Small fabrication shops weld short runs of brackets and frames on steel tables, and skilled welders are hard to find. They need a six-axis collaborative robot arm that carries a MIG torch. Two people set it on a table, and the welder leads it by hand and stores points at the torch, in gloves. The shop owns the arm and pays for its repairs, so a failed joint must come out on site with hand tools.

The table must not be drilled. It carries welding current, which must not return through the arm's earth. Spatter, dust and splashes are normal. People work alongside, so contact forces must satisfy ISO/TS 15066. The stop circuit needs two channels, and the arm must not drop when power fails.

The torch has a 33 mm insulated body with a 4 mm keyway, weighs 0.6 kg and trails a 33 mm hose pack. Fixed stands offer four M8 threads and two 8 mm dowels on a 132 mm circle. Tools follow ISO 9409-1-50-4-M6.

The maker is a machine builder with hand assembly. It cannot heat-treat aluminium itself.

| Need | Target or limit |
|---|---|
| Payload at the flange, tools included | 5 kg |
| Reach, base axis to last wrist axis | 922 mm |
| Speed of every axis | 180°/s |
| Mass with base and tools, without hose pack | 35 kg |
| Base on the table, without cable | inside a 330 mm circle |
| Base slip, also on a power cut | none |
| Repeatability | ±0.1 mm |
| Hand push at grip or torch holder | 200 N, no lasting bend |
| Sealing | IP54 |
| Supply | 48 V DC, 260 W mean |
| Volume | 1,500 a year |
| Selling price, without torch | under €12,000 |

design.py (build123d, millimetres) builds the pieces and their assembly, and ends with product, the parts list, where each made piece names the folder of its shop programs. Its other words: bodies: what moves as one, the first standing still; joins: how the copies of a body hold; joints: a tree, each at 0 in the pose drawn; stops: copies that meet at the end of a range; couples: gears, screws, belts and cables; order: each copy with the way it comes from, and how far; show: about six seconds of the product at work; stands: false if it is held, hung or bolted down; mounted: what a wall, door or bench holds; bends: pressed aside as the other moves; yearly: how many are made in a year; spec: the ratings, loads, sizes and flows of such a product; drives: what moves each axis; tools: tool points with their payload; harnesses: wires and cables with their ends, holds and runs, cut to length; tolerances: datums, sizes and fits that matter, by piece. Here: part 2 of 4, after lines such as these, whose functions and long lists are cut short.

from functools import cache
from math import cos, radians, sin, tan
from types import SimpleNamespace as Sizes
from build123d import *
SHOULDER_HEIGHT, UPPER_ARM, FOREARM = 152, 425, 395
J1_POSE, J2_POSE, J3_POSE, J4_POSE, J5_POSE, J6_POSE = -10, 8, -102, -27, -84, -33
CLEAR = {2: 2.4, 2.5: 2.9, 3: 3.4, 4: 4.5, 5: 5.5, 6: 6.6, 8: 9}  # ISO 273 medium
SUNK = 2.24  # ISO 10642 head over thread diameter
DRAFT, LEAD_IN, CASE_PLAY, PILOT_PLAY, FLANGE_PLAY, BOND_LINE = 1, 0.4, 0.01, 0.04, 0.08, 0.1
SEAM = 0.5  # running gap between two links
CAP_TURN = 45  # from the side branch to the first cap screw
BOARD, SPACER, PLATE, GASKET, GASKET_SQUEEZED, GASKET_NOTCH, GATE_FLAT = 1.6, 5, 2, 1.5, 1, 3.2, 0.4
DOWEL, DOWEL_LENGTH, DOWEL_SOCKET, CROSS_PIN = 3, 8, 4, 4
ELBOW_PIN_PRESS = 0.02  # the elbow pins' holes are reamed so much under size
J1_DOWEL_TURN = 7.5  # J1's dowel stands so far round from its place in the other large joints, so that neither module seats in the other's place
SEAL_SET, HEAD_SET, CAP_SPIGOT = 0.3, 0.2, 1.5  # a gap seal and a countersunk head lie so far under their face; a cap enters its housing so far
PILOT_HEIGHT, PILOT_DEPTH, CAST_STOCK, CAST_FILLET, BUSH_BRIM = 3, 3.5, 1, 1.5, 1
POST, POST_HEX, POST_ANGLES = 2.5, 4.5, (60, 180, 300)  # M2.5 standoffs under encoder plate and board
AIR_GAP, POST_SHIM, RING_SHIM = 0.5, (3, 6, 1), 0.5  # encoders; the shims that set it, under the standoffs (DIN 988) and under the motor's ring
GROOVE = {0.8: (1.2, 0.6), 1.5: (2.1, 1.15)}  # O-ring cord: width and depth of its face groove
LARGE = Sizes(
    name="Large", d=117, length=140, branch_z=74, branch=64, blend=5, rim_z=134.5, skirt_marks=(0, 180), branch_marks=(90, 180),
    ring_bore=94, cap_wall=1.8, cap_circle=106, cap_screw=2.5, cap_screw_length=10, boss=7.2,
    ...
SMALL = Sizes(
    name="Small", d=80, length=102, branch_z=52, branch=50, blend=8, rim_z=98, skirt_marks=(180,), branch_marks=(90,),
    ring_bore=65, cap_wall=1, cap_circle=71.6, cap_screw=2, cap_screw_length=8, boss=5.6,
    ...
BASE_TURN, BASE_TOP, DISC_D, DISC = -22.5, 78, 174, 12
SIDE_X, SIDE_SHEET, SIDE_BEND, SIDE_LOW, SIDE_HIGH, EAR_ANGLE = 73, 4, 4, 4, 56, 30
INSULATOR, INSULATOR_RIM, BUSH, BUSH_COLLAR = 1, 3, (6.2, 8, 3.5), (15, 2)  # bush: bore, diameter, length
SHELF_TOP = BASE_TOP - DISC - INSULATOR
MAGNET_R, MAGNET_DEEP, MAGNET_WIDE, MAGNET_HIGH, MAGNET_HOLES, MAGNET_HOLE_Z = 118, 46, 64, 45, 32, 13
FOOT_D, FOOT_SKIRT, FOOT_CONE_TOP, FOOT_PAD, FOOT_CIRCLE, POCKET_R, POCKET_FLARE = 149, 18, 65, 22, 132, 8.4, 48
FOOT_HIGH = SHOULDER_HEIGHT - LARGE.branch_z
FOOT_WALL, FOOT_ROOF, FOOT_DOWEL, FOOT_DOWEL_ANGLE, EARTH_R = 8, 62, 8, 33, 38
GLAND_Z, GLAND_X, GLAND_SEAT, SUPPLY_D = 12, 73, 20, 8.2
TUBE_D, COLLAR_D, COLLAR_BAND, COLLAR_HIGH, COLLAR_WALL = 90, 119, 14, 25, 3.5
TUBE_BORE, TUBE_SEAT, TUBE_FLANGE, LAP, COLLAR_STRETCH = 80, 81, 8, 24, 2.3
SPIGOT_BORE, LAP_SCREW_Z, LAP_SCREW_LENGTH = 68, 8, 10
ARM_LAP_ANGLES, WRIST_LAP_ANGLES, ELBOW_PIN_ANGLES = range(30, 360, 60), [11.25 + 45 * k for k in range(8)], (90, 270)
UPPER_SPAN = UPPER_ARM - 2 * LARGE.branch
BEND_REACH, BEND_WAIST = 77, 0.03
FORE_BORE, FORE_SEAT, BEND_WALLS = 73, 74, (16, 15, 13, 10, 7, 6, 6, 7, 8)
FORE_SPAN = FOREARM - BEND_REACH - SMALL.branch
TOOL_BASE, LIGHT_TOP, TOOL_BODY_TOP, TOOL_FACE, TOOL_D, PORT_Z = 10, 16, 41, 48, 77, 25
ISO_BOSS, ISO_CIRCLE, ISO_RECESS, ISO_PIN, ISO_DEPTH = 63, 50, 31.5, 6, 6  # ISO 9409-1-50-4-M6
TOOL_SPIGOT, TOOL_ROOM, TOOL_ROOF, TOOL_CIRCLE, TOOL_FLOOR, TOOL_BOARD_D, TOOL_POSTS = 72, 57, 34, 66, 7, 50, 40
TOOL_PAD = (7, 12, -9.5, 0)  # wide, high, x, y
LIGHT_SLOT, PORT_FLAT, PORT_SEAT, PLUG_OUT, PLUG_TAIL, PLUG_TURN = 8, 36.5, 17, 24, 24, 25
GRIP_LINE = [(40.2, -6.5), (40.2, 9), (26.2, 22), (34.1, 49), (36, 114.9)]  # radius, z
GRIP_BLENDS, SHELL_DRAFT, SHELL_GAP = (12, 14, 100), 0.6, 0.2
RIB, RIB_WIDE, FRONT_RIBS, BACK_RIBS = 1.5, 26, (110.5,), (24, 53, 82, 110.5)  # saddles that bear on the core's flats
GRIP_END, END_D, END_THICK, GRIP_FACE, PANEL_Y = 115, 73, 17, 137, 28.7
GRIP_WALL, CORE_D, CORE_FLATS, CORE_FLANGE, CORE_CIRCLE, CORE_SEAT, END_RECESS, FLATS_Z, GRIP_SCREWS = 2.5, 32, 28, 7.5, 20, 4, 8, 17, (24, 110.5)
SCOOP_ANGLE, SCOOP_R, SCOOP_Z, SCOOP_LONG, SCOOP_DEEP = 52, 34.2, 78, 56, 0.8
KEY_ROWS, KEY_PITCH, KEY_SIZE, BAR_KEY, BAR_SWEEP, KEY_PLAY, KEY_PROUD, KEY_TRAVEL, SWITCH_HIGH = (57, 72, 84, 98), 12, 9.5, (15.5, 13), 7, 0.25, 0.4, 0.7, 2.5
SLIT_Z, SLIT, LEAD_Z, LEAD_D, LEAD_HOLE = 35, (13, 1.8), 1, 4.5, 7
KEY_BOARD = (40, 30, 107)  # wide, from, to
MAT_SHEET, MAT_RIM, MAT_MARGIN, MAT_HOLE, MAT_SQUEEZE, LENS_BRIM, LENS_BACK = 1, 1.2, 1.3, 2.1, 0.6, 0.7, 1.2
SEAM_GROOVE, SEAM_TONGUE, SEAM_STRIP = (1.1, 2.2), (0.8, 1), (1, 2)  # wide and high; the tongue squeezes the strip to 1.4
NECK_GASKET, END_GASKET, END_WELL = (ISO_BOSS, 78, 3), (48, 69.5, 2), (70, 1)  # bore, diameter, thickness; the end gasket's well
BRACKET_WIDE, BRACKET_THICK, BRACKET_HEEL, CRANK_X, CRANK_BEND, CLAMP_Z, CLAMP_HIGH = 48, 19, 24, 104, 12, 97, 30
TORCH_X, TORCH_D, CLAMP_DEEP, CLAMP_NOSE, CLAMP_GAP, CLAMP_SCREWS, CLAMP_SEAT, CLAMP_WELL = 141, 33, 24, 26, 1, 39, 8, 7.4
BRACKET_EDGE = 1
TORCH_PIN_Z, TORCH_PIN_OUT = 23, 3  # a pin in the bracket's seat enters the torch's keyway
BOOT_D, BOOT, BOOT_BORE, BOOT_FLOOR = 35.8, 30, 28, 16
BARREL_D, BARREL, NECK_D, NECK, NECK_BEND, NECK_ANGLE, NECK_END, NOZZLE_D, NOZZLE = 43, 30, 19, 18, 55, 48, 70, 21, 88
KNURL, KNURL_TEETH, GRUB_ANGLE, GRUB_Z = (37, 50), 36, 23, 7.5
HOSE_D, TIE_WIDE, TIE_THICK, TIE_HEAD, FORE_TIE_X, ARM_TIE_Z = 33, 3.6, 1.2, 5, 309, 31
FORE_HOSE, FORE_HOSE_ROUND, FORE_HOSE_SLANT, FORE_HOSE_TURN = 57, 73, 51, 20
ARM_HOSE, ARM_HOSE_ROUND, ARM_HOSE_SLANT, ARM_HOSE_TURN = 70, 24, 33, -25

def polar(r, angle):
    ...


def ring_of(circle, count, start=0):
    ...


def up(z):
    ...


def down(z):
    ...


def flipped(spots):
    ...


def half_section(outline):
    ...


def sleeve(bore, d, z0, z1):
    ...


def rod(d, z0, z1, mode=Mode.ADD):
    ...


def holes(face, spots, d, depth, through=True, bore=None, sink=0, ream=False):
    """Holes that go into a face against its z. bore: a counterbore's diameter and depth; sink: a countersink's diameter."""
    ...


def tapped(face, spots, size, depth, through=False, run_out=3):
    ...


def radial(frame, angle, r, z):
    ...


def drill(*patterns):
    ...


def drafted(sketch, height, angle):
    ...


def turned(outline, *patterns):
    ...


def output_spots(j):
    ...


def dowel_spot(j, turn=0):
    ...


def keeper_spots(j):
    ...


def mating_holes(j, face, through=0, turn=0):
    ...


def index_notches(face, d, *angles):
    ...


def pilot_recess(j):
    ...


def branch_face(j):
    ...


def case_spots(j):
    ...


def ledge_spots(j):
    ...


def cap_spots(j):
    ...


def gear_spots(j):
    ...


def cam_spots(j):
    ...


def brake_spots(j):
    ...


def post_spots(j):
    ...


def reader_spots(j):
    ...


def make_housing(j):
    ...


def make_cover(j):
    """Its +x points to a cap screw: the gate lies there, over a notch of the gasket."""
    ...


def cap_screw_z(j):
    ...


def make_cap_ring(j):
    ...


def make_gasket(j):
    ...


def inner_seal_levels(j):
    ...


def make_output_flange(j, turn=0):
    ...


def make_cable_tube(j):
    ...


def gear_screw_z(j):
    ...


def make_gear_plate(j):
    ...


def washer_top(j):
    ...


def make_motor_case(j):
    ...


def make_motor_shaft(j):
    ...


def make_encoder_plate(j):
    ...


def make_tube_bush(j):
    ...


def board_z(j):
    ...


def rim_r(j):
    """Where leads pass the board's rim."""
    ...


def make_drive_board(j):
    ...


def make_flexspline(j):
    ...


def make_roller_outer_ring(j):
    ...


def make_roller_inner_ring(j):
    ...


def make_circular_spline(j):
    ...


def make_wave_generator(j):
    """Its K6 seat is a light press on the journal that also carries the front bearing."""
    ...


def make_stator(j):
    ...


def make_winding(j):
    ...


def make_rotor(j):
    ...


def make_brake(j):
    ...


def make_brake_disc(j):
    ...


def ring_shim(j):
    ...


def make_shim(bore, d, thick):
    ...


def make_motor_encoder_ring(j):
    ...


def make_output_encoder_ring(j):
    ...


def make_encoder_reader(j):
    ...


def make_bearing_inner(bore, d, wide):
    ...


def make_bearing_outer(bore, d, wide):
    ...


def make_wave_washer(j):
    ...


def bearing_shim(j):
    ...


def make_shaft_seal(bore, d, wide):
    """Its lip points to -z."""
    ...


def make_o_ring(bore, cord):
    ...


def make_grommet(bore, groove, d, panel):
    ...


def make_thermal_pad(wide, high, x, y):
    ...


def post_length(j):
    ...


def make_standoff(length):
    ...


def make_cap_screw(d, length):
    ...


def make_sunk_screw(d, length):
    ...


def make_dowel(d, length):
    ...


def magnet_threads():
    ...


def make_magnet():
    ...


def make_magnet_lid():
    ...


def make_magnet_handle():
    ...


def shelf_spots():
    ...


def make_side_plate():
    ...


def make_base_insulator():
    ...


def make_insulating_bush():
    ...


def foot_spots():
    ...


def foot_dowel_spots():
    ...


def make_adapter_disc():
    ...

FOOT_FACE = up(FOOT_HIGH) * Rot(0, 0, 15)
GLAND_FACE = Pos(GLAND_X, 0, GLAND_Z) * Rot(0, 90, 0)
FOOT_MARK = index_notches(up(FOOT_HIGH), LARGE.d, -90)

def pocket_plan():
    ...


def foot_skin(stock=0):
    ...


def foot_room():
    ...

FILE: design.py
def foot_holes():
    return Sizes(top=mating_holes(LARGE, FOOT_FACE, turn=J1_DOWEL_TURN), side=[tapped(GLAND_FACE, [(0, 0)], 16, FOOT_WALL + 2, True)],
                 sole=[holes(down(0), foot_spots(), CLEAR[8], FOOT_PAD), holes(down(0), flipped(foot_dowel_spots()), FOOT_DOWEL + 0.1, 9, through=False, sink=FOOT_DOWEL + 1)],
                 earth=[tapped(up(FOOT_HIGH - PILOT_DEPTH), ring_of(2 * EARTH_R, 2, 90), 4, FOOT_HIGH - PILOT_DEPTH - FOOT_ROOF, True)])


def make_foot():
    with BuildPart() as foot:
        add(foot_skin())
        add(foot_room(), mode=Mode.SUBTRACT)
        for angle in range(45, 360, 90):
            extrude(up(FOOT_PAD) * Rot(0, 0, angle) * pocket_plan(), FOOT_HIGH, mode=Mode.SUBTRACT)
        add(FOOT_FACE * turned(pilot_recess(LARGE)), mode=Mode.SUBTRACT)
        with Locations(GLAND_FACE):
            rod(GLAND_SEAT, 0, 5, Mode.SUBTRACT)
        sets = foot_holes()
        drill(*sets.top, *sets.side, *sets.sole, *sets.earth, FOOT_MARK)
    return foot.part


def make_gland():
    with BuildPart() as gland:
        with BuildSketch():
            RegularPolygon(8.5, 6, major_radius=False)
        extrude(amount=4)
        revolve(half_section([(0, -8), (16, -8), (16, 0), (15, 0), (15, 12, 2), (0, 12)]), Axis.Z)
        rod(SUPPLY_D, -8, 12, Mode.SUBTRACT)
    return gland.part


# ================================================================ upper arm and forearm
def link_tube_outline(d, bore, seat, length):
    return [(bore, LAP + 1), (seat, LAP + 0.5), (seat, 0, 0.5), (d, 0, 0.3), (d, length, 0.3), (seat, length, 0.5), (seat, length - LAP - 0.5), (bore, length - LAP - 1)]


def lap_screw_holes(end, angles, d, seat, size):
    return [holes(radial(end, a, d / 2, LAP_SCREW_Z), [(0, 0)], CLEAR[size], (d - seat) / 2 + 0.5, sink=SUNK * size + 2 * HEAD_SET) for a in angles]


def upper_arm_tube_outline():
    return link_tube_outline(TUBE_D, TUBE_BORE, TUBE_SEAT, UPPER_SPAN - 2 * TUBE_FLANGE)


def upper_arm_tube_holes():
    """Screws under the collars clock each flange and lock its bond"""
    return [hole for end in (up(0), down(UPPER_SPAN - 2 * TUBE_FLANGE)) for hole in lap_screw_holes(end, ARM_LAP_ANGLES, TUBE_D, TUBE_SEAT, LARGE.screw)]


def make_upper_arm_tube():
    return turned(upper_arm_tube_outline(), *upper_arm_tube_holes())


def arm_flange_outline():
    pilot, rim, lap, top = LARGE.pilot - FLANGE_PLAY, COLLAR_D - 2 * COLLAR_WALL, TUBE_SEAT - BOND_LINE, TUBE_FLANGE + LAP
    return [(SPIGOT_BORE, -PILOT_HEIGHT, 1), (pilot, -PILOT_HEIGHT, LEAD_IN), (pilot, 0), (rim, 0, LEAD_IN), (rim, TUBE_FLANGE, 0.8), (lap, TUBE_FLANGE), (lap, top, 1), (SPIGOT_BORE, top, 1)]


def arm_flange_holes():
    return [holes(down(0), flipped(output_spots(LARGE)), LARGE.flange_hole, TUBE_FLANGE), holes(down(0), flipped(dowel_spot(LARGE)), DOWEL + 0.2, DOWEL_SOCKET, through=False)]


def arm_flange_threads():
    return [tapped(radial(up(TUBE_FLANGE), a, TUBE_SEAT / 2, LAP_SCREW_Z), [(0, 0)], LARGE.screw, (TUBE_SEAT - SPIGOT_BORE) / 2 + 0.5, True) for a in ARM_LAP_ANGLES]


def make_arm_flange():
    return turned(arm_flange_outline(), *arm_flange_holes(), *arm_flange_threads())


def collar_outline():
    """It is captive on the tube, grips by its stretch, and is pushed back by hand to reach the screws."""
    inside, lip = COLLAR_D - 2 * COLLAR_WALL - COLLAR_STRETCH, TUBE_D - COLLAR_STRETCH
    return [(inside, 0), (COLLAR_D, 0), (COLLAR_D - 0.5, COLLAR_BAND, 1), (TUBE_D + 4, COLLAR_HIGH), (lip, COLLAR_HIGH),
            (lip + 0.1, COLLAR_HIGH - 3), (inside - 0.4, COLLAR_BAND - 1)]


def make_collar():
    return turned(collar_outline())


def bend_sections(walls):
    """Circles that fan round the inside of the elbow and shrink from the joint's diameter to the forearm's."""
    sections = []
    for k, wall in enumerate(walls):
        a = radians(90 * k / (len(walls) - 1))
        across = Vector(LARGE.d * cos(a), 0, SMALL.d * sin(a)) * (1 - BEND_WAIST * sin(2 * a) ** 2)
        plane = Plane(origin=(BEND_REACH * (1 - cos(a)), 0, -LARGE.branch * sin(a)), x_dir=(0, 1, 0), z_dir=across.cross(Vector(0, -1, 0)))
        rim = [plane.from_local_coords(p) for p in ring_of(across.length - 2 * wall, 24)] * 2
        sections.append(Face(Wire([Edge.make_spline(rim[n:n + 13]) for n in (0, 12)])))
    return sections


BEND_FACE = Rot(0, 0, 7.5)
BEND_END = Pos(BEND_REACH, 0, -LARGE.branch) * Rot(0, 90, 0) * Rot(0, 0, 180)
ELBOW_MARK = index_notches(up(0), LARGE.d, 0)


def elbow_pin_holes(end, d):
    """Two pins, pressed in flush, clock the forearm tube on the elbow and lock its bond"""
    return [holes(radial(end, a, d / 2, LAP / 2), [(0, 0)], CROSS_PIN - ELBOW_PIN_PRESS, DOWEL_LENGTH, ream=True) for a in ELBOW_PIN_ANGLES]


def elbow_skin():
    spigot = FORE_SEAT - BOND_LINE
    with BuildPart() as skin:
        loft(bend_sections([0] * len(BEND_WALLS)))
        add(BEND_END * turned([(0, -1), (spigot, -1), (spigot, LAP, 0.8), (0, LAP)]))
    return skin.part


def elbow_room(prints=1):
    with BuildPart() as room:
        loft(bend_sections(BEND_WALLS))
        rod(LARGE.d - 2 * BEND_WALLS[0] + 1, -1, prints)
        with Locations(BEND_END):
            rod(SMALL.d - 2 * BEND_WALLS[-1] + 1, -1, LAP + prints)
    return room.part


def make_elbow():
    with BuildPart() as elbow:
        add(elbow_skin())
        add(elbow_room(), mode=Mode.SUBTRACT)
        add(turned(pilot_recess(LARGE)), mode=Mode.SUBTRACT)
        drill(*mating_holes(LARGE, BEND_FACE), ELBOW_MARK, *elbow_pin_holes(BEND_END, FORE_SEAT))
    return elbow.part


def forearm_tube_outline():
    return link_tube_outline(SMALL.d, FORE_BORE, FORE_SEAT, FORE_SPAN)


def forearm_tube_holes():
    """The wrist comes off with its flange when the screws at that end are out"""
    return elbow_pin_holes(up(0), SMALL.d) + lap_screw_holes(down(FORE_SPAN), WRIST_LAP_ANGLES, SMALL.d, FORE_SEAT, SMALL.screw)


def make_forearm_tube():
    return turned(forearm_tube_outline(), *forearm_tube_holes())


def forearm_flange_outline():
    pilot, lap = SMALL.pilot - FLANGE_PLAY, FORE_SEAT - PILOT_PLAY
    return [(SMALL.pilot - 6, -PILOT_HEIGHT, 1), (pilot, -PILOT_HEIGHT, LEAD_IN), (pilot, 0), (lap, 0, LEAD_IN), (lap, SMALL.race_top, 0.8), (SMALL.pilot - 6, SMALL.race_top, 1)]


def forearm_flange_holes():
    return [holes(down(0), flipped(output_spots(SMALL)), CLEAR[3], SMALL.race_top), holes(down(0), flipped(dowel_spot(SMALL)), DOWEL + 0.2, DOWEL_SOCKET, through=False)]


def forearm_flange_threads():
    return [tapped(radial(up(0), a, FORE_SEAT / 2, LAP_SCREW_Z), [(0, 0)], SMALL.screw, 8.5) for a in WRIST_LAP_ANGLES]


def make_forearm_flange():
    return turned(forearm_flange_outline(), *forearm_flange_holes(), *forearm_flange_threads())


# ================================================================ tool end
def tool_spots():
    return ring_of(TOOL_CIRCLE, 8, 22.5)


def tool_post_spots():
    return [polar(TOOL_POSTS / 2, a) for a in (22.5, 157.5, 292.5)]


def iso_spots():
    return ring_of(ISO_CIRCLE, 4, 45)


TOOL_MARK = index_notches(down(0), SMALL.d, 0)
ISO_PIN_SPOT = [(ISO_CIRCLE / 2, 0)]
ISO_PIN_SOCKET = holes(down(0), ISO_PIN_SPOT, ISO_PIN + 0.1, 5, through=False)
PORTS = [Rot(0, 0, a) * Pos(PORT_FLAT, 0, PORT_Z) * Rot(0, 90, 0) for a in (0, 90)]  # teach button, socket


def iso_holes(z):
    return [tapped(up(z), iso_spots(), 6, 10.2, run_out=1.8), holes(up(z), ISO_PIN_SPOT, ISO_PIN, ISO_DEPTH, through=False, ream=True)]


def tool_base_outline():
    lip = TOOL_ROOM - PILOT_PLAY
    return [(16, PILOT_DEPTH, 1), (SMALL.pilot, PILOT_DEPTH), (SMALL.pilot, 0, LEAD_IN), (SMALL.d, 0, LEAD_IN), (SMALL.d, TOOL_BASE, LEAD_IN), (lip, TOOL_BASE),
            (lip, TOOL_BASE + 1.5, LEAD_IN), (TOOL_BOARD_D + 2, TOOL_BASE + 1.5), (TOOL_BOARD_D + 2, TOOL_FLOOR), (16, TOOL_FLOOR, 1)]


def tool_base_holes():
    return Sizes(back=mating_holes(SMALL, down(0), TOOL_BASE),
                 front=[tapped(up(TOOL_BASE), tool_spots(), 3, TOOL_BASE, True), tapped(up(TOOL_FLOOR), tool_post_spots(), POST, TOOL_FLOOR - PILOT_DEPTH, True)])


def make_tool_base():
    return turned(tool_base_outline(), *tool_base_holes().back, *tool_base_holes().front, TOOL_MARK)


def light_ring_outline():
    return [(TOOL_SPIGOT + 0.5, TOOL_BASE), (SMALL.d - 1, TOOL_BASE), (TOOL_D, LIGHT_TOP - 0.1), (TOOL_SPIGOT + 0.2, LIGHT_TOP - 0.1, 0.3)]


def make_light_ring():
    return turned(light_ring_outline())


def tool_flange_outline():
    return [(0, TOOL_ROOF), (TOOL_ROOM, TOOL_ROOF), (TOOL_ROOM, TOOL_BASE, LEAD_IN), (TOOL_SPIGOT, TOOL_BASE, 0.3), (TOOL_SPIGOT, LIGHT_TOP), (TOOL_D, LIGHT_TOP),
            (TOOL_D, TOOL_BODY_TOP, 0.6), (ISO_BOSS, TOOL_BODY_TOP), (ISO_BOSS, TOOL_FACE, 0.5), (ISO_RECESS, TOOL_FACE, 0.5), (ISO_RECESS, TOOL_FACE - ISO_DEPTH), (0, TOOL_FACE - ISO_DEPTH)]


def tool_flange_holes():
    return [holes(up(TOOL_FACE), tool_spots(), CLEAR[3], TOOL_FACE - TOOL_BASE, bore=(6, TOOL_FACE - TOOL_ROOF)), *iso_holes(TOOL_FACE)]


def port_hole(port):
    return tapped(port, [(0, 0)], 12, PORT_FLAT - TOOL_ROOM / 2 + 1, True)


def make_tool_flange():
    with BuildPart() as flange:
        revolve(half_section(tool_flange_outline()), Axis.Z)
        with BuildSketch(Plane.XY.offset(TOOL_BASE)), PolarLocations(TOOL_CIRCLE / 2, 8):  # the lamps shine through these
            Rectangle(14, LIGHT_SLOT)
        extrude(amount=LIGHT_TOP - TOOL_BASE - 0.5, mode=Mode.SUBTRACT)
        with Locations(*PORTS):
            rod(PORT_SEAT, 0, 5, Mode.SUBTRACT)
        drill(*tool_flange_holes(), *map(port_hole, PORTS))
    return flange.part


def tool_board_plan():
    with BuildSketch() as plan:
        Circle(TOOL_BOARD_D / 2)
        Circle(SMALL.grommet[1] / 2, mode=Mode.SUBTRACT)
        with Locations(*tool_post_spots()):
            Circle(CLEAR[POST] / 2, mode=Mode.SUBTRACT)
    return plan.sketch


def make_tool_board():
    with BuildPart() as board:
        extrude(tool_board_plan(), BOARD)
    return board.part


def make_teach_button():
    return turned([(0, -10), (12, -10), (12, 0), (14, 0), (14, 1.8, 0.6), (10, 1.8), (10, 0.8), (9, 0.8), (9, 1.8), (0, 1.8)])


def make_tool_socket():
    with BuildPart() as socket:
        revolve(half_section([(0, -10), (12, -10), (12, 11), (9, 11), (9, 4), (0, 4)]), Axis.Z)  # M12, IEC 61076-2-101
        with BuildSketch():
            RegularPolygon(7, 6, major_radius=False)
        extrude(amount=3)
    return socket.part


def make_tool_plug():
    with BuildPart() as plug:
        revolve(half_section([(0, 11), (12, 11), (12, 4), (15, 4, 0.5), (15, 15, 0.5), (13, 15), (13, PLUG_OUT + 7, 2), (0, PLUG_OUT + 7)]), Axis.Z)
        with Locations(up(PLUG_OUT) * Rot(0, 90, 0)):
            Cone(5.5, 3.6, PLUG_TAIL, align=(Align.CENTER, Align.CENTER, Align.MIN))
            for z in range(PLUG_TAIL // 2, PLUG_TAIL, 3):  # grooves of the bend relief
                add(turned(sleeve(6.5, 12, z, z + 1)), mode=Mode.SUBTRACT)
    return plug.part


# ================================================================ teaching grip
def facing(y):
    """A face of the grip that looks along +y, with its own y along the grip."""
    return Location(Plane((0, y, 0), x_dir=(-1, 0, 0), z_dir=(0, 1, 0)))


KEY_BOARD_Y = CORE_FLATS / 2 + SPACER
KEY_POSTS = [(0, KEY_ROWS[0]), (0, KEY_ROWS[-1])]
SMALL_KEYS = [(x * KEY_PITCH, z) for z in KEY_ROWS[1:3] for x in (-1, 0, 1)]  # the first is the round one
BAR_KEYS = [(x * (BAR_KEY[0] + KEY_PITCH - KEY_SIZE) / 2, z) for z in (KEY_ROWS[0], KEY_ROWS[-1]) for x in (-1, 1)]
LEAD_FACE = Pos(36.9, 0, LEAD_Z) * Rot(0, 90, 0)
CORE_END, CORE_PIN_SPOT = up(GRIP_END + CORE_SEAT), [(CORE_D / 2 - 4.5, 0)]
CORE_PIN_SOCKET = holes(CORE_END * down(0), CORE_PIN_SPOT, DOWEL + 0.2, DOWEL_SOCKET, through=False)


def grip_core_outline():
    pilot, top = ISO_RECESS - PILOT_PLAY, GRIP_END + CORE_SEAT
    return [(0, -4), (pilot, -4, 0.5), (pilot, 0), (ISO_BOSS, 0, 0.5), (ISO_BOSS, CORE_FLANGE, 0.5), (CORE_D - PILOT_PLAY, CORE_FLANGE, 2), (CORE_D - PILOT_PLAY, top, 0.5), (0, top)]


def grip_core_holes():
    return Sizes(flange=[holes(down(0), iso_spots(), CLEAR[6], CORE_FLANGE), ISO_PIN_SOCKET],
                 end=[tapped(CORE_END, ring_of(CORE_CIRCLE, 4, 45), 5, 11), holes(CORE_END, CORE_PIN_SPOT, DOWEL, DOWEL_LENGTH - PILOT_HEIGHT, through=False, ream=True)],
                 side=[holes(facing(CORE_FLATS / 2), [(0, z) for z in GRIP_SCREWS], CLEAR[3], CORE_FLATS), tapped(facing(CORE_FLATS / 2), KEY_POSTS, POST, 5.5)])


def make_grip_core():
    with BuildPart() as core:
        revolve(half_section(grip_core_outline()), Axis.Z)
        with BuildSketch(Plane.XY.offset(FLATS_Z)), GridLocations(1, CORE_FLATS + 4, 1, 2):
            Rectangle(CORE_D, 4)
        extrude(amount=GRIP_END, mode=Mode.SUBTRACT)
        sets = grip_core_holes()
        drill(*sets.flange, *sets.end, *sets.side)
    return core.part


def end_flange_outline():
    well, floor = END_WELL[0], GRIP_END + END_WELL[1]
    return [(0, GRIP_END + CORE_SEAT), (CORE_D, GRIP_END + CORE_SEAT), (CORE_D, floor, 0.5), (well, floor), (well, GRIP_END), (END_D, GRIP_END, 0.8), (END_D, GRIP_END + END_THICK, 1.5),
            (ISO_BOSS, GRIP_END + END_THICK), (ISO_BOSS, GRIP_FACE, 0.5), (ISO_RECESS, GRIP_FACE, 0.5), (ISO_RECESS, GRIP_FACE - END_RECESS), (0, GRIP_FACE - END_RECESS)]


def end_flange_holes():
    return [holes(up(GRIP_FACE - END_RECESS), ring_of(CORE_CIRCLE, 4, 45), CLEAR[5], GRIP_FACE - END_RECESS - GRIP_END - CORE_SEAT), *iso_holes(GRIP_FACE)]


def make_end_flange():
    return turned(end_flange_outline(), *end_flange_holes(), CORE_PIN_SOCKET)


def grip_section(wall):
    line = [Vector(GRIP_LINE[0]) - (0, wall), *GRIP_LINE[1:-1], Vector(GRIP_LINE[-1]) + (0, wall)]
    with BuildSketch() as section:
        Polygon((-wall, line[0].Y), *line, (-wall, line[-1].Y), align=None)
        for corner, radius in zip(line[1:], GRIP_BLENDS):
            fillet(section.vertices().sort_by_distance(corner)[0], radius)
        if wall:
            offset(amount=-wall)
    return section.sketch


def grip_body(wall=0):
    """The waisted grip with its flat key panel; with a wall, the room inside it."""
    with BuildPart() as body:
        revolve(Plane.YZ * grip_section(wall), Axis.Z)
        with Locations((0, PANEL_Y - wall, GRIP_SCREWS[0] + 2)):
            Box(END_D, 20, GRIP_END, align=(Align.CENTER, Align.MIN, Align.MIN), mode=Mode.SUBTRACT)
    return body.part


def seam_band(hand, wide, high, y, start=GRIP_LINE[0][1]):
    """Follows the middle of the wall along the seam at +x or -x, from y toward the front."""
    with BuildSketch() as band:
        add(grip_section((GRIP_WALL - wide) / 2))
        add(grip_section((GRIP_WALL + wide) / 2), mode=Mode.SUBTRACT)
        split(bisect_by=Plane((0, start, 0), z_dir=(0, 1, 0)))
    with BuildPart() as seam:
        extrude(Plane((0, y, 0), x_dir=(hand, 0, 0), z_dir=(0, -hand, 0)) * band.sketch, high, dir=(0, 1, 0))
    return seam.part


def make_seam_strip(hand):
    """It lies on the floor of the groove; at +x it ends on the lead's grommet."""
    return seam_band(hand, *SEAM_STRIP, SHELL_GAP / 2 + SEAM_GROOVE[1] - SEAM_STRIP[1], LEAD_Z + LEAD_HOLE / 2 if hand > 0 else GRIP_LINE[0][1])


def key_plan(kind, grow=0):
    """kind: "round", "square", or the corner of a bar key that is swept round."""
    with BuildSketch() as plan:
        if kind == "round":
            Circle(KEY_SIZE / 2 + grow)
        elif kind == "square":
            RectangleRounded(KEY_SIZE + 2 * grow, KEY_SIZE + 2 * grow, 2.5 + grow)
        else:
            Rectangle(BAR_KEY[0] + 2 * grow, BAR_KEY[1] + 2 * grow)
            swept, *others = [Vector(v) for v in plan.vertices().sort_by_distance((kind[0] * 20, kind[1] * 20))]
            for corner, radius in [(swept, BAR_SWEEP), *((c, 1.5) for c in others)]:
                fillet(plan.vertices().sort_by_distance(corner)[0], radius + grow)
    return plan.sketch


KEYS = [*zip(["round"] + ["square"] * 5, SMALL_KEYS), *zip([(-1, -1), (1, -1), (-1, 1), (1, 1)], BAR_KEYS)]


def panel_windows():
    with BuildPart() as windows:
        with BuildSketch(Plane(facing(PANEL_Y - GRIP_WALL - 1.5))):
            for kind, spot in KEYS:
                with Locations(spot):
                    add(key_plan(kind, KEY_PLAY))
            with Locations((0, SLIT_Z)):
                SlotOverall(*SLIT)
        extrude(amount=GRIP_WALL + 3)
    return windows.part


def shell_bosses(side):
    flat = Rot(0, 0, 90 - 90 * side) * facing(CORE_FLATS / 2)
    with BuildSketch() as rib:
        Rectangle(RIB_WIDE, RIB)
    with BuildPart() as bosses:
        with Locations(flat), Locations(*[(0, z) for z in GRIP_SCREWS]):
            Cone(3.6 - 0.7 * side, 4.1 - 0.7 * side, 26, align=(Align.CENTER, Align.CENTER, Align.MIN))
        for z in FRONT_RIBS if side > 0 else BACK_RIBS:
            add(flat * Pos(0, z) * drafted(rib.sketch, 26, -SHELL_DRAFT))
    return bosses.part


def grip_skin():
    """The grip with a shallow finger scoop at each side of the keys."""
    sweep_r = SCOOP_LONG ** 2 / (8 * SCOOP_DEEP)
    with BuildPart() as skin:
        add(grip_body())
        for angle in (90 - SCOOP_ANGLE, 90 + SCOOP_ANGLE):
            with BuildSketch(Plane(Rot(0, 0, angle) * Pos(SCOOP_R, 0, SCOOP_Z) * Rot(0, 2, 0) * Rot(90, 0, 0))):
                Circle(sweep_r, align=(Align.MIN, Align.CENTER))
                Rectangle(6, SCOOP_LONG + 16, mode=Mode.INTERSECT)
            extrude(amount=15, both=True, mode=Mode.SUBTRACT)
    return skin.part


def shell_screw_holes(side):
    wall = CORE_FLATS / 2 + GRIP_WALL
    pilot = [(0, 0), (2.4, 0), (2.4, CORE_FLATS / 2), (2.2, 23.5), (0, 23.5)]
    well = [(0, 0), (CLEAR[3], 0), (CLEAR[3], wall), (5.9, wall), (6.7, 40), (0, 40)]
    return [Rot(0, 0, 90 - 90 * side) * facing(0) * Pos(0, z) * turned(pilot if side > 0 else well) for z in GRIP_SCREWS]


def grip_shell(side):
    with BuildPart() as room:
        add(grip_body(GRIP_WALL))
        add(shell_bosses(side), mode=Mode.SUBTRACT)
    with BuildPart() as shell:
        add(grip_skin())
        add(room.part, mode=Mode.SUBTRACT)
        split(bisect_by=Plane((0, side * SHELL_GAP / 2, 0), z_dir=(0, side, 0)))
        for hand in (1, -1):
            if side > 0:
                add(seam_band(hand, *SEAM_GROOVE, SHELL_GAP / 2), mode=Mode.SUBTRACT)
            else:
                add(seam_band(hand, *SEAM_TONGUE, -SHELL_GAP / 2))
        for (_, z), inward in ((GRIP_LINE[0], 1), (GRIP_LINE[-1], -1)):
            split(bisect_by=Plane((0, 0, z + 0.1 * inward), z_dir=(0, -side * tan(radians(SHELL_DRAFT)), inward)))
        add(shell_screw_holes(side), mode=Mode.SUBTRACT)
        with Locations(LEAD_FACE):
            rod(LEAD_HOLE, -2, 6, Mode.SUBTRACT)
        if side > 0:
            add(panel_windows(), mode=Mode.SUBTRACT)
    return shell.part


def make_grip_front():
    return grip_shell(1)


def make_grip_back():
    return grip_shell(-1)


KEY_STEM = PANEL_Y - GRIP_WALL - KEY_BOARD_Y - BOARD - SWITCH_HIGH
MAT_LOW = 0.3 - KEY_STEM  # the underside of the mat's sheet, clear of switches and screw heads


def make_key(kind):
    """A hollow key cap: its brim lies behind the panel, its stem on the switch. It stands out less than its travel, so a flat hand doesn't work it."""
    with BuildPart() as key:
        add(drafted(key_plan(kind), GRIP_WALL + KEY_PROUD, 2))
        chamfer(key.edges().group_by(Axis.Z)[-1], 0.4)
        extrude(key_plan(kind, 0.9), -1)
        add(up(-1) * drafted(key_plan(kind, -1.2), GRIP_WALL + KEY_PROUD - 0.4, 2), mode=Mode.SUBTRACT)
        revolve(half_section([(0, -KEY_STEM), (2.4, -KEY_STEM), (2.7, GRIP_WALL), (0, GRIP_WALL)]), Axis.Z)
    return key.part


def key_field(grow):
    with BuildSketch() as field, Locations((0, (KEY_ROWS[0] + KEY_ROWS[-1]) / 2)):
        RectangleRounded(2 * KEY_PITCH + KEY_SIZE + 2 * grow, KEY_ROWS[-1] - KEY_ROWS[0] + BAR_KEY[1] + 2 * grow, BAR_SWEEP + grow)
    return field.sketch


def make_key_mat():
    """A tray that shuts the keys' gaps off from the inside. Its rim is squeezed between board and panel; its sheet grips each stem and flexes with it"""
    board = -KEY_STEM - SWITCH_HIGH
    with BuildPart() as mat:
        extrude(up(board) * (key_field(MAT_MARGIN + MAT_RIM) - key_field(MAT_MARGIN)), GRIP_WALL - board)
        add(facing(PANEL_Y - GRIP_WALL - MAT_SQUEEZE).inverse() * grip_body(GRIP_WALL), mode=Mode.INTERSECT)
        extrude(up(MAT_LOW) * key_field(MAT_MARGIN), MAT_SHEET)
        drill(holes(up(MAT_LOW + MAT_SHEET), SMALL_KEYS + BAR_KEYS, MAT_HOLE, MAT_SHEET))
    return mat.part


def make_lamp_lens():
    """Smoke-tinted. It fills the slit, and its brim is cemented behind the panel."""
    with BuildPart() as lens:
        for grow, height in ((-BOND_LINE / 2, GRIP_WALL), (LENS_BRIM, -LENS_BACK)):
            with BuildSketch():
                SlotOverall(*(size + 2 * grow for size in SLIT))
            extrude(amount=height)
    return lens.part


def make_foam_ring(bore, d, thick):
    with BuildPart() as ring:
        with BuildSketch():
            Circle(d / 2)
            Circle(bore / 2, mode=Mode.SUBTRACT)
        extrude(amount=thick)
    return ring.part


def make_key_switch():
    with BuildPart() as switch:
        Box(4.7, 3.5, SWITCH_HIGH - KEY_TRAVEL, align=(Align.CENTER, Align.CENTER, Align.MIN))
        add(make_key_dome(), mode=Mode.SUBTRACT)
    return switch.part


def make_key_dome():
    return turned(sleeve(0, 1.7, 0.4, SWITCH_HIGH))


def key_board_plan():
    wide, z0, z1 = KEY_BOARD
    with BuildSketch() as plan:
        Polygon((-12, z0), (12, z0), (wide / 2, z0 + 16), (wide / 2, z1), (-wide / 2, z1), (-wide / 2, z0 + 16), align=None)
        fillet(plan.vertices(), 2)
        with Locations(*KEY_POSTS):
            Circle(CLEAR[POST] / 2, mode=Mode.SUBTRACT)
    return plan.sketch


def make_key_board():
    with BuildPart() as board:
        extrude(key_board_plan(), BOARD)
    return board.part


# ================================================================ torch and its bracket: z runs outward from the grip's end face
def bracket_side():
    """The cranked outline, in x and z."""
    back, jaw, low = CRANK_X + BRACKET_THICK, TORCH_X - CLAMP_GAP / 2, CLAMP_Z + CLAMP_HIGH
    with BuildSketch() as side:
        Polygon((-BRACKET_HEEL, 0), (back, 0), (back, CLAMP_Z), (jaw, CLAMP_Z), (jaw, low), (CRANK_X, low), (CRANK_X, BRACKET_THICK), (-BRACKET_HEEL, BRACKET_THICK), align=None)
        for corner, radius in [((back, 0), CRANK_BEND + 6), ((CRANK_X, BRACKET_THICK), CRANK_BEND), ((back, CLAMP_Z), CRANK_BEND - 1), ((CRANK_X, low), 3)]:
            fillet(side.vertices().sort_by_distance(corner)[0], radius)
    return side.sketch


def clamp_face(x):
    return Pos(x, 0, CLAMP_Z + CLAMP_HIGH / 2) * Rot(0, 90, 0)


TORCH_PIN_FACE = radial(up(CLAMP_Z), 0, TORCH_X - TORCH_D / 2, TORCH_PIN_Z)


def bracket_holes():
    return Sizes(heel=[holes(up(BRACKET_THICK), iso_spots(), CLEAR[6], BRACKET_THICK, bore=(10.5, 6.5))],
                 jaw=[tapped(clamp_face(TORCH_X - CLAMP_GAP / 2), ring_of(CLAMP_SCREWS, 2, 90), 4, 10),
                      holes(TORCH_PIN_FACE * up(0.2), [(0, 0)], CROSS_PIN, DOWEL_LENGTH - TORCH_PIN_OUT + 0.7, through=False, ream=True)])

def make_torch_bracket():
    with BuildPart() as bracket:
        extrude(Plane.XZ * bracket_side(), BRACKET_WIDE / 2, both=True)
        chamfer(bracket.faces().filter_by(Plane.XZ).edges(), BRACKET_EDGE)
        with Locations((TORCH_X, 0)):
            rod(TORCH_D, CLAMP_Z - CRANK_BEND, CLAMP_Z + CLAMP_HIGH, Mode.SUBTRACT)
        drill(*bracket_holes().heel, *bracket_holes().jaw, ISO_PIN_SOCKET)
    return bracket.part


def clamp_plan():
    half, cut = BRACKET_WIDE / 2, (BRACKET_WIDE - CLAMP_NOSE) / 2
    with BuildSketch() as plan, Locations((TORCH_X, 0)):
        Polygon((CLAMP_GAP / 2, -half), (CLAMP_DEEP - cut - 3, -half), (CLAMP_DEEP, cut - half), (CLAMP_DEEP, half - cut), (CLAMP_DEEP - cut - 3, half), (CLAMP_GAP / 2, half), align=None)
        Circle(TORCH_D / 2, mode=Mode.SUBTRACT)
    return plan.sketch


def clamp_holes():
    return [holes(clamp_face(TORCH_X + CLAMP_SEAT), ring_of(CLAMP_SCREWS, 2, 90), 4.3, CLAMP_SEAT)]


def make_torch_clamp():
    with BuildPart() as clamp:
        extrude(up(CLAMP_Z) * clamp_plan(), CLAMP_HIGH)
        with BuildSketch(Plane(clamp_face(TORCH_X + CLAMP_SEAT))), PolarLocations(CLAMP_SCREWS / 2, 2, 90):
            Circle(CLAMP_WELL / 2)
        extrude(amount=CLAMP_DEEP, mode=Mode.SUBTRACT)
        drill(*clamp_holes())
    return clamp.part


BEND_START = CLAMP_HIGH + BARREL + NECK
NOZZLE_SEAT = Pos(-NECK_BEND, 0, BEND_START) * Rot(0, -NECK_ANGLE, 0) * Pos(NECK_BEND, 0, NECK_END)


def make_torch():
    """Insulated body and swan neck; z = 0 is the upper edge of the clamp."""
    with BuildPart() as torch:
        revolve(half_section([(0, BOOT_FLOOR), (BOOT_BORE, BOOT_FLOOR), (BOOT_BORE, -BOOT), (BOOT_D, -BOOT), (BOOT_D, -CRANK_BEND - 3), (TORCH_D, -CRANK_BEND - 0.5),
                              (TORCH_D, CLAMP_HIGH), (BARREL_D, CLAMP_HIGH, 0.5), (BARREL_D, CLAMP_HIGH + BARREL, 2),
                              (NECK_D + 3, CLAMP_HIGH + BARREL), (NECK_D, CLAMP_HIGH + BARREL + 6), (NECK_D, BEND_START), (0, BEND_START)]), Axis.Z)
        revolve(torch.faces().sort_by(Axis.Z)[-1], Axis((-NECK_BEND, 0, BEND_START), (0, -1, 0)), NECK_ANGLE)
        with Locations(NOZZLE_SEAT):
            rod(NECK_D, -NECK_END, 0)
        with BuildSketch(Plane.YZ.offset(-TORCH_D / 2)), Locations((0, TORCH_PIN_Z)):
            SlotCenterToCenter(2, CROSS_PIN + PILOT_PLAY, rotation=90)
        extrude(amount=TORCH_PIN_OUT + 0.5, mode=Mode.SUBTRACT)
    return torch.part


def make_nozzle():
    """Holder with its grub screw, knurled gas nozzle, contact tip."""
    low, high = KNURL
    with BuildPart() as nozzle:
        revolve(half_section([(0, 0), (NECK_D + 0.5, 0), (NECK_D + 0.5, 13), (NECK_D - 1, 13), (NECK_D - 1, 14), (NOZZLE_D - 1, 14), (NOZZLE_D - 1, low - 1), (NOZZLE_D, low), (NOZZLE_D, high),
                              (NOZZLE_D - 1, high + 1), (NOZZLE_D - 4, NOZZLE, 0.6), (14, NOZZLE), (16, 40), (8, 40), (6, NOZZLE - 2), (0, NOZZLE - 2)]), Axis.Z)
        with BuildSketch(Plane.XY.offset(low - 1)), PolarLocations(NOZZLE_D / 2, KNURL_TEETH, 5):
            Rectangle(0.6, 0.6, rotation=45)
        extrude(amount=high - low + 2, mode=Mode.SUBTRACT)
        with BuildSketch(Plane(radial(up(0), GRUB_ANGLE, NOZZLE_D / 2, GRUB_Z))):
            Circle(2.3)
            Circle(1.8, mode=Mode.SUBTRACT)
            RegularPolygon(1, 6, major_radius=False)
        extrude(amount=-3, mode=Mode.SUBTRACT)
    return nozzle.part


def make_hose_tie(d, reach, slant, turn, link_tails, hose_tail):
    """Ties, end to end, drawn up round a link of diameter d and the hose pack that crosses it. Each tail is left on, and has an angle and a length."""
    def loop(grow):
        with BuildSketch() as outline:
            Circle(d / 2 + grow)
            with Locations((reach, 0)):
                Ellipse(HOSE_D / 2 + grow, HOSE_D / 2 / cos(radians(slant)) + grow, rotation=turn)
            make_hull(mode=Mode.REPLACE)
        return outline.sketch

    outside, inside = loop(TIE_THICK), loop(0)
    with BuildPart() as tie:
        with BuildSketch():
            add(outside)
            for x, r, angle, tail in [*((0, d / 2, *each) for each in link_tails), (reach, HOSE_D / 2 + TIE_THICK, *hose_tail)]:
                with Locations(Pos(x, 0) * Rot(0, 0, angle) * Pos(r, 0)):
                    Rectangle(TIE_HEAD, TIE_HEAD, align=(Align.MIN, Align.CENTER))
                    Rectangle(tail, TIE_THICK, align=(Align.MIN, Align.CENTER))
            add(inside, mode=Mode.SUBTRACT)
        extrude(amount=TIE_WIDE / 2, both=True)
    return tie.part


# ================================================================ where everything stands
WASHER = 1.6  # ISO 7089, M6 and M8
SIDES = [Rot(0, 0, BASE_TURN + a) for a in (0, 120, 240)]
MAGNETS = [side * Rot(0, 0, 60) * Pos(MAGNET_R, 0, 0) for side in SIDES]
SHELVES = [side * down(SHELF_TOP - SIDE_SHEET) for side in SIDES]
FOOT = up(BASE_TOP) * Rot(0, 0, -J1_POSE)
EARTH, SCREEN_EARTH = (FOOT * Pos(*spot) * down(FOOT_ROOF) for spot in ring_of(2 * EARTH_R, 2, 90))
J1 = FOOT * up(FOOT_HIGH) * Rot(0, 0, J1_POSE - 90)
J2 = J1 * branch_face(LARGE) * Rot(0, 0, 180 + J2_POSE)
J3 = J2 * Pos(UPPER_ARM, 0, 0) * Rot(0, 0, 180)
ELBOW = J3 * Rot(0, 0, 180 + J3_POSE)
J4 = ELBOW * Pos(FOREARM, 0, SMALL.branch_z - LARGE.branch) * Rot(0, 180, 0)
J5 = J4 * Rot(0, 0, 180 + J4_POSE) * branch_face(SMALL).inverse()
J6 = J5 * Rot(0, 0, 180 + J5_POSE) * branch_face(SMALL).inverse()
TOOL = J6 * Rot(0, 0, 180 + J6_POSE) * down(0)
FIXED = [J1, J2, J3, J4, J5, J6]  # the housing's side of each joint
OUTPUT = [FOOT * FOOT_FACE, J1 * branch_face(LARGE), ELBOW * BEND_FACE, J5 * branch_face(SMALL), J6 * branch_face(SMALL), TOOL * down(0)]
SIZE = [LARGE] * 3 + [SMALL] * 3
COVERS = [frame * Rot(0, 0, CAP_TURN) for frame in FIXED]
ARM_ENDS = [J2 * branch_face(LARGE), J3 * branch_face(LARGE)]
WRIST_END = J4 * branch_face(SMALL)
ARM_LAP_SCREWS = [radial(end * up(TUBE_FLANGE), a, TUBE_D / 2 - HEAD_SET, LAP_SCREW_Z) for end in ARM_ENDS for a in ARM_LAP_ANGLES]
WRIST_LAP_SCREWS = [radial(WRIST_END, a, SMALL.d / 2 - HEAD_SET, LAP_SCREW_Z) for a in WRIST_LAP_ANGLES]
ELBOW_PINS = [hole.face for hole in elbow_pin_holes(ELBOW * BEND_END, SMALL.d)]
ARM_TIE = ARM_ENDS[0] * up(ARM_TIE_Z) * Rot(0, 0, ARM_HOSE_ROUND)
FORE_TIE = ELBOW * BEND_END * up(FORE_TIE_X - BEND_REACH) * Rot(0, 0, FORE_HOSE_ROUND)
TOOL_BOARD = TOOL * up(TOOL_FLOOR + SPACER)
PLUG = TOOL * PORTS[1] * Rot(0, 0, -PLUG_TURN)
GRIP = TOOL * up(TOOL_FACE)
KEY_BOARD_SEAT, PANEL = GRIP * facing(KEY_BOARD_Y), GRIP * facing(PANEL_Y - GRIP_WALL)
BRACKET = GRIP * up(GRIP_FACE)
TORCH = BRACKET * Pos(TORCH_X, 0, CLAMP_Z)


def copies(piece, frames, spots=((0, 0),), z=0, over=0):
    return [frame * Pos(x, y, z) * Rot(over, 0, 0) * piece for frame in frames for x, y in spots]


if __name__ == "__main__":
    assembly = Compound(children=[
        *copies(make_magnet(), MAGNETS),  # Magnet
        *copies(make_magnet_lid(), MAGNETS),  # Magnet lid
        *copies(make_magnet_handle(), MAGNETS),  # Magnet handle
        *copies(make_side_plate(), SIDES),  # Side plate
        *copies(make_cap_screw(5, 12), [m * t.face for m in MAGNETS for t in magnet_threads()], ring_of(MAGNET_HOLES, 2), SIDE_SHEET),  # Magnet screw
        FOOT * make_adapter_disc(),  # Adapter disc-1
        *copies(make_base_insulator(), SIDES, z=SHELF_TOP),  # Base insulator
        *copies(make_insulating_bush(), SHELVES, shelf_spots()),  # Insulating bush
        *copies(make_cap_screw(6, 20), SHELVES, shelf_spots(), BUSH_COLLAR[1] + WASHER),  # Disc screw
        *copies(turned(sleeve(6.4, 12, 0, WASHER)), SHELVES, shelf_spots(), BUSH_COLLAR[1]),  # Disc washer
        *copies(make_dowel(FOOT_DOWEL, 16), [FOOT], foot_dowel_spots(), -FOOT_DOWEL),  # Foot dowel
        FOOT * make_foot(),  # Foot-1
        *copies(turned(sleeve(8.4, 16, 0, WASHER)), [FOOT], foot_spots(), FOOT_PAD),  # Foot washer
        *copies(make_cap_screw(8, 35), [FOOT], foot_spots(), FOOT_PAD + WASHER),  # Foot bolt
        FOOT * GLAND_FACE * make_gland(),  # Cable gland-1
        *copies(make_cap_screw(4, 10), [EARTH, SCREEN_EARTH], z=0.8),  # Earth screw
        *copies(make_housing(LARGE), FIXED[:3]),  # Large housing
        OUTPUT[0] * make_output_flange(LARGE, J1_DOWEL_TURN),  # Base output flange-1
        *copies(make_output_flange(LARGE), OUTPUT[1:3]),  # Large output flange
        *copies(make_cable_tube(LARGE), OUTPUT[:3]),  # Large cable tube
        *copies(make_flexspline(LARGE), OUTPUT[:3]),  # Large flexspline
        *copies(make_roller_outer_ring(LARGE), OUTPUT[:3]),  # Large roller bearing outer ring
        *copies(make_roller_inner_ring(LARGE), FIXED[:3]),  # Large roller bearing inner ring
        *copies(make_circular_spline(LARGE), FIXED[:3]),  # Large circular spline
        *copies(make_wave_generator(LARGE), FIXED[:3]),  # Large wave generator
        *copies(make_gear_plate(LARGE), FIXED[:3]),  # Large gear plate
        *copies(make_motor_shaft(LARGE), FIXED[:3]),  # Large motor shaft
        *copies(make_rotor(LARGE), FIXED[:3]),  # Large rotor
        *copies(make_stator(LARGE), FIXED[:3]),  # Large stator
        *copies(make_winding(LARGE), FIXED[:3]),  # Large winding
        *copies(make_motor_case(LARGE), FIXED[:3]),  # Large motor case
        FIXED[0] * make_brake(LARGE),  # Base brake-1
        FIXED[0] * make_brake_disc(LARGE),  # Base brake disc-1
        *copies(make_brake(LARGE), FIXED[1:3]),  # Large brake
        *copies(make_brake_disc(LARGE), FIXED[1:3]),  # Large brake disc
        *copies(make_motor_encoder_ring(LARGE), FIXED[:3]),  # Large motor encoder ring
        *copies(make_output_encoder_ring(LARGE), OUTPUT[:3]),  # Large output encoder ring
        *copies(make_encoder_reader(LARGE), FIXED[:3]),  # Large encoder reader
        *copies(make_cover(LARGE), COVERS[:3]),  # Large cover
        *copies(make_cap_ring(LARGE), FIXED[:3]),  # Large cap ring
        *copies(make_shaft_seal(*LARGE.gap_seal), FIXED[:3], z=SEAM + SEAL_SET),  # Large gap seal
        *copies(make_shaft_seal(*LARGE.inner_seal), OUTPUT[:3], z=inner_seal_levels(LARGE)[1], over=180),  # Large inner seal
        *copies(make_shaft_seal(*LARGE.seal), FIXED[:3], z=LARGE.spline_top + 0.2),  # Large shaft seal
        *copies(make_o_ring(*LARGE.hat_ring), OUTPUT[:3], z=LARGE.flange - GROOVE[LARGE.hat_ring[1]][1] / 2),  # Large hat O-ring
        *copies(make_o_ring(*LARGE.spline_ring), FIXED[:3], z=LARGE.spline_top + GROOVE[LARGE.spline_ring[1]][1] / 2),  # Large spline O-ring
        *copies(make_bearing_inner(*LARGE.front), FIXED[:3], z=LARGE.plate_top - LARGE.front[2]),  # Large front bearing inner ring
        *copies(make_bearing_outer(*LARGE.front), FIXED[:3], z=LARGE.plate_top - LARGE.front[2]),  # Large front bearing outer ring
        *copies(make_bearing_inner(*LARGE.rear), FIXED[:3], z=LARGE.case_floor),  # Large rear bearing inner ring
        *copies(make_bearing_outer(*LARGE.rear), FIXED[:3], z=LARGE.case_floor),  # Large rear bearing outer ring
        *copies(make_wave_washer(LARGE), FIXED[:3], z=LARGE.case_floor + LARGE.rear[2]),  # Large wave washer
        *copies(make_shim(*bearing_shim(LARGE)), FIXED[:3], z=washer_top(LARGE)),  # Large bearing shim
        *copies(make_encoder_plate(LARGE), FIXED[:3], z=LARGE.reader_top),  # Large encoder plate
        *copies(make_tube_bush(LARGE), FIXED[:3], z=LARGE.reader_top),  # Large tube bush
        *copies(make_thermal_pad(*LARGE.pad), FIXED[:3], z=LARGE.reader_top + PLATE),  # Large thermal pad
        *copies(make_drive_board(LARGE), FIXED[:3], z=board_z(LARGE)),  # Large drive board
        *copies(make_gasket(LARGE), FIXED[:3], z=LARGE.rim_z),  # Large gasket
        *copies(make_grommet(*LARGE.grommet, BOARD), FIXED[:3], z=board_z(LARGE)),  # Large grommet
        *copies(make_grommet(*LARGE.clip, BOARD), FIXED[:3], [(rim_r(LARGE), 0)], board_z(LARGE)),  # Large edge grommet
        *copies(make_cap_screw(LARGE.screw, LARGE.screw_length), OUTPUT[:3], output_spots(LARGE), LARGE.race_top),  # Large output screw
        *copies(make_cap_screw(LARGE.screw, LARGE.gear_screw_length), FIXED[:3], gear_spots(LARGE), gear_screw_z(LARGE)),  # Large gear screw
        *copies(make_cap_screw(LARGE.screw, LARGE.ledge_screw_length), FIXED[:3], ledge_spots(LARGE), LARGE.ledge_top),  # Large housing screw
        *copies(make_cap_screw(LARGE.keeper, LARGE.case_screw_length), FIXED[:3], case_spots(LARGE), LARGE.case_flange_top),  # Large case screw
        *copies(make_cap_screw(LARGE.brake_screw, LARGE.brake_screw_length), FIXED[:3], brake_spots(LARGE), LARGE.brake_top),  # Large brake screw
        *copies(make_cap_screw(LARGE.cam_screw, LARGE.cam_screw_length), FIXED[:3], cam_spots(LARGE), LARGE.shaft_z - LARGE.cam_web, 180),  # Large cam screw
        *copies(make_sunk_screw(LARGE.keeper, LARGE.keeper_length), OUTPUT[:3], keeper_spots(LARGE), 0.2, 180),  # Large flange screw
        *copies(make_sunk_screw(2, 5), FIXED[:3], reader_spots(LARGE), LARGE.reader_top + PLATE),  # Large reader screw
        *copies(make_standoff(post_length(LARGE)), FIXED[:3], post_spots(LARGE), LARGE.case_top + POST_SHIM[2]),  # Large long standoff
        *copies(make_shim(*POST_SHIM), FIXED[:3], post_spots(LARGE), LARGE.case_top),  # Large standoff shim
        *copies(make_shim(*ring_shim(LARGE)), FIXED[:3], z=LARGE.drive_top),  # Large ring shim
        *copies(make_standoff(SPACER), FIXED[:3], post_spots(LARGE), LARGE.reader_top + PLATE),  # Large board standoff
        *copies(make_cap_screw(POST, 5), FIXED[:3], post_spots(LARGE), board_z(LARGE) + BOARD),  # Large board screw
        *copies(make_sunk_screw(LARGE.cap_screw, LARGE.cap_screw_length), FIXED[:3], cap_spots(LARGE), cap_screw_z(LARGE)),  # Large cap screw
        *copies(make_housing(SMALL), FIXED[3:]),  # Small housing
        *copies(make_output_flange(SMALL), OUTPUT[3:]),  # Small output flange
        *copies(make_cable_tube(SMALL), OUTPUT[3:]),  # Small cable tube
        *copies(make_flexspline(SMALL), OUTPUT[3:]),  # Small flexspline
        *copies(make_roller_outer_ring(SMALL), OUTPUT[3:]),  # Small roller bearing outer ring
        *copies(make_roller_inner_ring(SMALL), FIXED[3:]),  # Small roller bearing inner ring
        *copies(make_circular_spline(SMALL), FIXED[3:]),  # Small circular spline
        *copies(make_wave_generator(SMALL), FIXED[3:]),  # Small wave generator
        *copies(make_gear_plate(SMALL), FIXED[3:]),  # Small gear plate
        *copies(make_motor_shaft(SMALL), FIXED[3:]),  # Small motor shaft
        *copies(make_rotor(SMALL), FIXED[3:]),  # Small rotor
        *copies(make_stator(SMALL), FIXED[3:]),  # Small stator
        *copies(make_winding(SMALL), FIXED[3:]),  # Small winding
        *copies(make_motor_case(SMALL), FIXED[3:]),  # Small motor case
        *copies(make_brake(SMALL), FIXED[3:]),  # Small brake
        *copies(make_brake_disc(SMALL), FIXED[3:]),  # Small brake disc
        *copies(make_motor_encoder_ring(SMALL), FIXED[3:]),  # Small motor encoder ring
        *copies(make_output_encoder_ring(SMALL), OUTPUT[3:]),  # Small output encoder ring
        *copies(make_encoder_reader(SMALL), FIXED[3:]),  # Small encoder reader
        *copies(make_cover(SMALL), COVERS[3:]),  # Small cover
        *copies(make_cap_ring(SMALL), FIXED[3:]),  # Small cap ring
        *copies(make_shaft_seal(*SMALL.gap_seal), FIXED[3:], z=SEAM + SEAL_SET),  # Small gap seal
        *copies(make_shaft_seal(*SMALL.inner_seal), OUTPUT[3:], z=inner_seal_levels(SMALL)[1], over=180),  # Small inner seal
        *copies(make_shaft_seal(*SMALL.seal), FIXED[3:], z=SMALL.spline_top + 0.2),  # Small shaft seal
        *copies(make_o_ring(*SMALL.hat_ring), OUTPUT[3:], z=SMALL.flange - GROOVE[SMALL.hat_ring[1]][1] / 2),  # Small hat O-ring
        *copies(make_o_ring(*SMALL.spline_ring), FIXED[3:], z=SMALL.spline_top + GROOVE[SMALL.spline_ring[1]][1] / 2),  # Small spline O-ring
        *copies(make_bearing_inner(*SMALL.front), FIXED[3:], z=SMALL.plate_top - SMALL.front[2]),  # Small front bearing inner ring
        *copies(make_bearing_outer(*SMALL.front), FIXED[3:], z=SMALL.plate_top - SMALL.front[2]),  # Small front bearing outer ring
        *copies(make_bearing_inner(*SMALL.rear), FIXED[3:], z=SMALL.case_floor),  # Small rear bearing inner ring
        *copies(make_bearing_outer(*SMALL.rear), FIXED[3:], z=SMALL.case_floor),  # Small rear bearing outer ring
        *copies(make_wave_washer(SMALL), FIXED[3:], z=SMALL.case_floor + SMALL.rear[2]),  # Small wave washer
        *copies(make_shim(*bearing_shim(SMALL)), FIXED[3:], z=washer_top(SMALL)),  # Small bearing shim
        *copies(make_encoder_plate(SMALL), FIXED[3:], z=SMALL.reader_top),  # Small encoder plate
        *copies(make_tube_bush(SMALL), FIXED[3:], z=SMALL.reader_top),  # Small tube bush
        *copies(make_thermal_pad(*SMALL.pad), FIXED[3:], z=SMALL.reader_top + PLATE),  # Small thermal pad
        *copies(make_drive_board(SMALL), FIXED[3:], z=board_z(SMALL)),  # Small drive board
        *copies(make_gasket(SMALL), FIXED[3:], z=SMALL.rim_z),  # Small gasket
        *copies(make_grommet(*SMALL.grommet, BOARD), FIXED[3:], z=board_z(SMALL)),  # Small grommet
        *copies(make_grommet(*SMALL.clip, BOARD), FIXED[3:], [(rim_r(SMALL), 0)], board_z(SMALL)),  # Small edge grommet
        *copies(make_cap_screw(SMALL.screw, SMALL.screw_length), OUTPUT[3:], output_spots(SMALL), SMALL.race_top),  # Small output screw
        *copies(make_cap_screw(SMALL.screw, SMALL.gear_screw_length), FIXED[3:], gear_spots(SMALL), gear_screw_z(SMALL)),  # Small gear screw
        *copies(make_cap_screw(SMALL.screw, SMALL.ledge_screw_length), FIXED[3:], ledge_spots(SMALL), SMALL.ledge_top),  # Small housing screw
        *copies(make_cap_screw(SMALL.keeper, SMALL.case_screw_length), FIXED[3:], case_spots(SMALL), SMALL.case_flange_top),  # Small case screw
        *copies(make_cap_screw(SMALL.brake_screw, SMALL.brake_screw_length), FIXED[3:], brake_spots(SMALL), SMALL.brake_top),  # Small brake screw
        *copies(make_cap_screw(SMALL.cam_screw, SMALL.cam_screw_length), FIXED[3:], cam_spots(SMALL), SMALL.shaft_z - SMALL.cam_web, 180),  # Small cam screw
        *copies(make_sunk_screw(SMALL.keeper, SMALL.keeper_length), OUTPUT[3:], keeper_spots(SMALL), 0.2, 180),  # Small flange screw
        *copies(make_sunk_screw(2, 5), FIXED[3:], reader_spots(SMALL), SMALL.reader_top + PLATE),  # Small reader screw
        *copies(make_standoff(post_length(SMALL)), FIXED[3:], post_spots(SMALL), SMALL.case_top + POST_SHIM[2]),  # Small long standoff
        *copies(make_shim(*POST_SHIM), FIXED[3:], post_spots(SMALL), SMALL.case_top),  # Small standoff shim
        *copies(make_shim(*ring_shim(SMALL)), FIXED[3:], z=SMALL.drive_top),  # Small ring shim
        *copies(make_standoff(SPACER), FIXED[3:], post_spots(SMALL), SMALL.reader_top + PLATE),  # Small board standoff
        *copies(make_cap_screw(POST, 5), FIXED[3:], post_spots(SMALL), board_z(SMALL) + BOARD),  # Small board screw
        *copies(make_sunk_screw(SMALL.cap_screw, SMALL.cap_screw_length), FIXED[3:], cap_spots(SMALL), cap_screw_z(SMALL)),  # Small cap screw
        *copies(make_dowel(DOWEL, DOWEL_LENGTH), OUTPUT[:1], dowel_spot(LARGE, J1_DOWEL_TURN), PILOT_DEPTH - DOWEL_LENGTH),  # Dowel
        *copies(make_dowel(DOWEL, DOWEL_LENGTH), OUTPUT[1:3] + ARM_ENDS, dowel_spot(LARGE), PILOT_DEPTH - DOWEL_LENGTH),  # Dowel
        *copies(make_dowel(DOWEL, DOWEL_LENGTH), OUTPUT[3:] + [WRIST_END], dowel_spot(SMALL), PILOT_DEPTH - DOWEL_LENGTH),  # Dowel
        *copies(make_dowel(DOWEL, DOWEL_LENGTH), [GRIP * CORE_END], CORE_PIN_SPOT, PILOT_DEPTH - DOWEL_LENGTH),  # Dowel
        *copies(make_arm_flange(), ARM_ENDS),  # Arm flange
        *copies(make_cap_screw(4, 16), ARM_ENDS, output_spots(LARGE), TUBE_FLANGE),  # Arm screw
        ARM_ENDS[0] * up(TUBE_FLANGE) * make_upper_arm_tube(),  # Upper arm tube-1
        *copies(make_sunk_screw(LARGE.screw, LAP_SCREW_LENGTH), ARM_LAP_SCREWS),  # Arm tube screw
        *copies(make_collar(), ARM_ENDS),  # Collar
        ELBOW * make_elbow(),  # Elbow-1
        ELBOW * BEND_END * make_forearm_tube(),  # Forearm tube-1
        *copies(make_dowel(CROSS_PIN, DOWEL_LENGTH), ELBOW_PINS, z=-DOWEL_LENGTH),  # Elbow pin
        *copies(make_sunk_screw(SMALL.screw, LAP_SCREW_LENGTH), WRIST_LAP_SCREWS),  # Wrist screw
        WRIST_END * make_forearm_flange(),  # Forearm flange-1
        *copies(make_cap_screw(3, SMALL.screw_length), [WRIST_END], output_spots(SMALL), SMALL.race_top),  # Forearm screw
        TOOL * make_tool_base(),  # Tool base-1
        TOOL * make_light_ring(),  # Light ring-1
        TOOL * make_tool_flange(),  # Tool flange-1
        *copies(make_cap_screw(3, 30), [TOOL], tool_spots(), TOOL_ROOF),  # Tool screw
        *copies(make_standoff(SPACER), [TOOL], tool_post_spots(), TOOL_FLOOR),  # Tool standoff
        TOOL * up(TOOL_FLOOR) * make_thermal_pad(*TOOL_PAD),  # Tool thermal pad-1
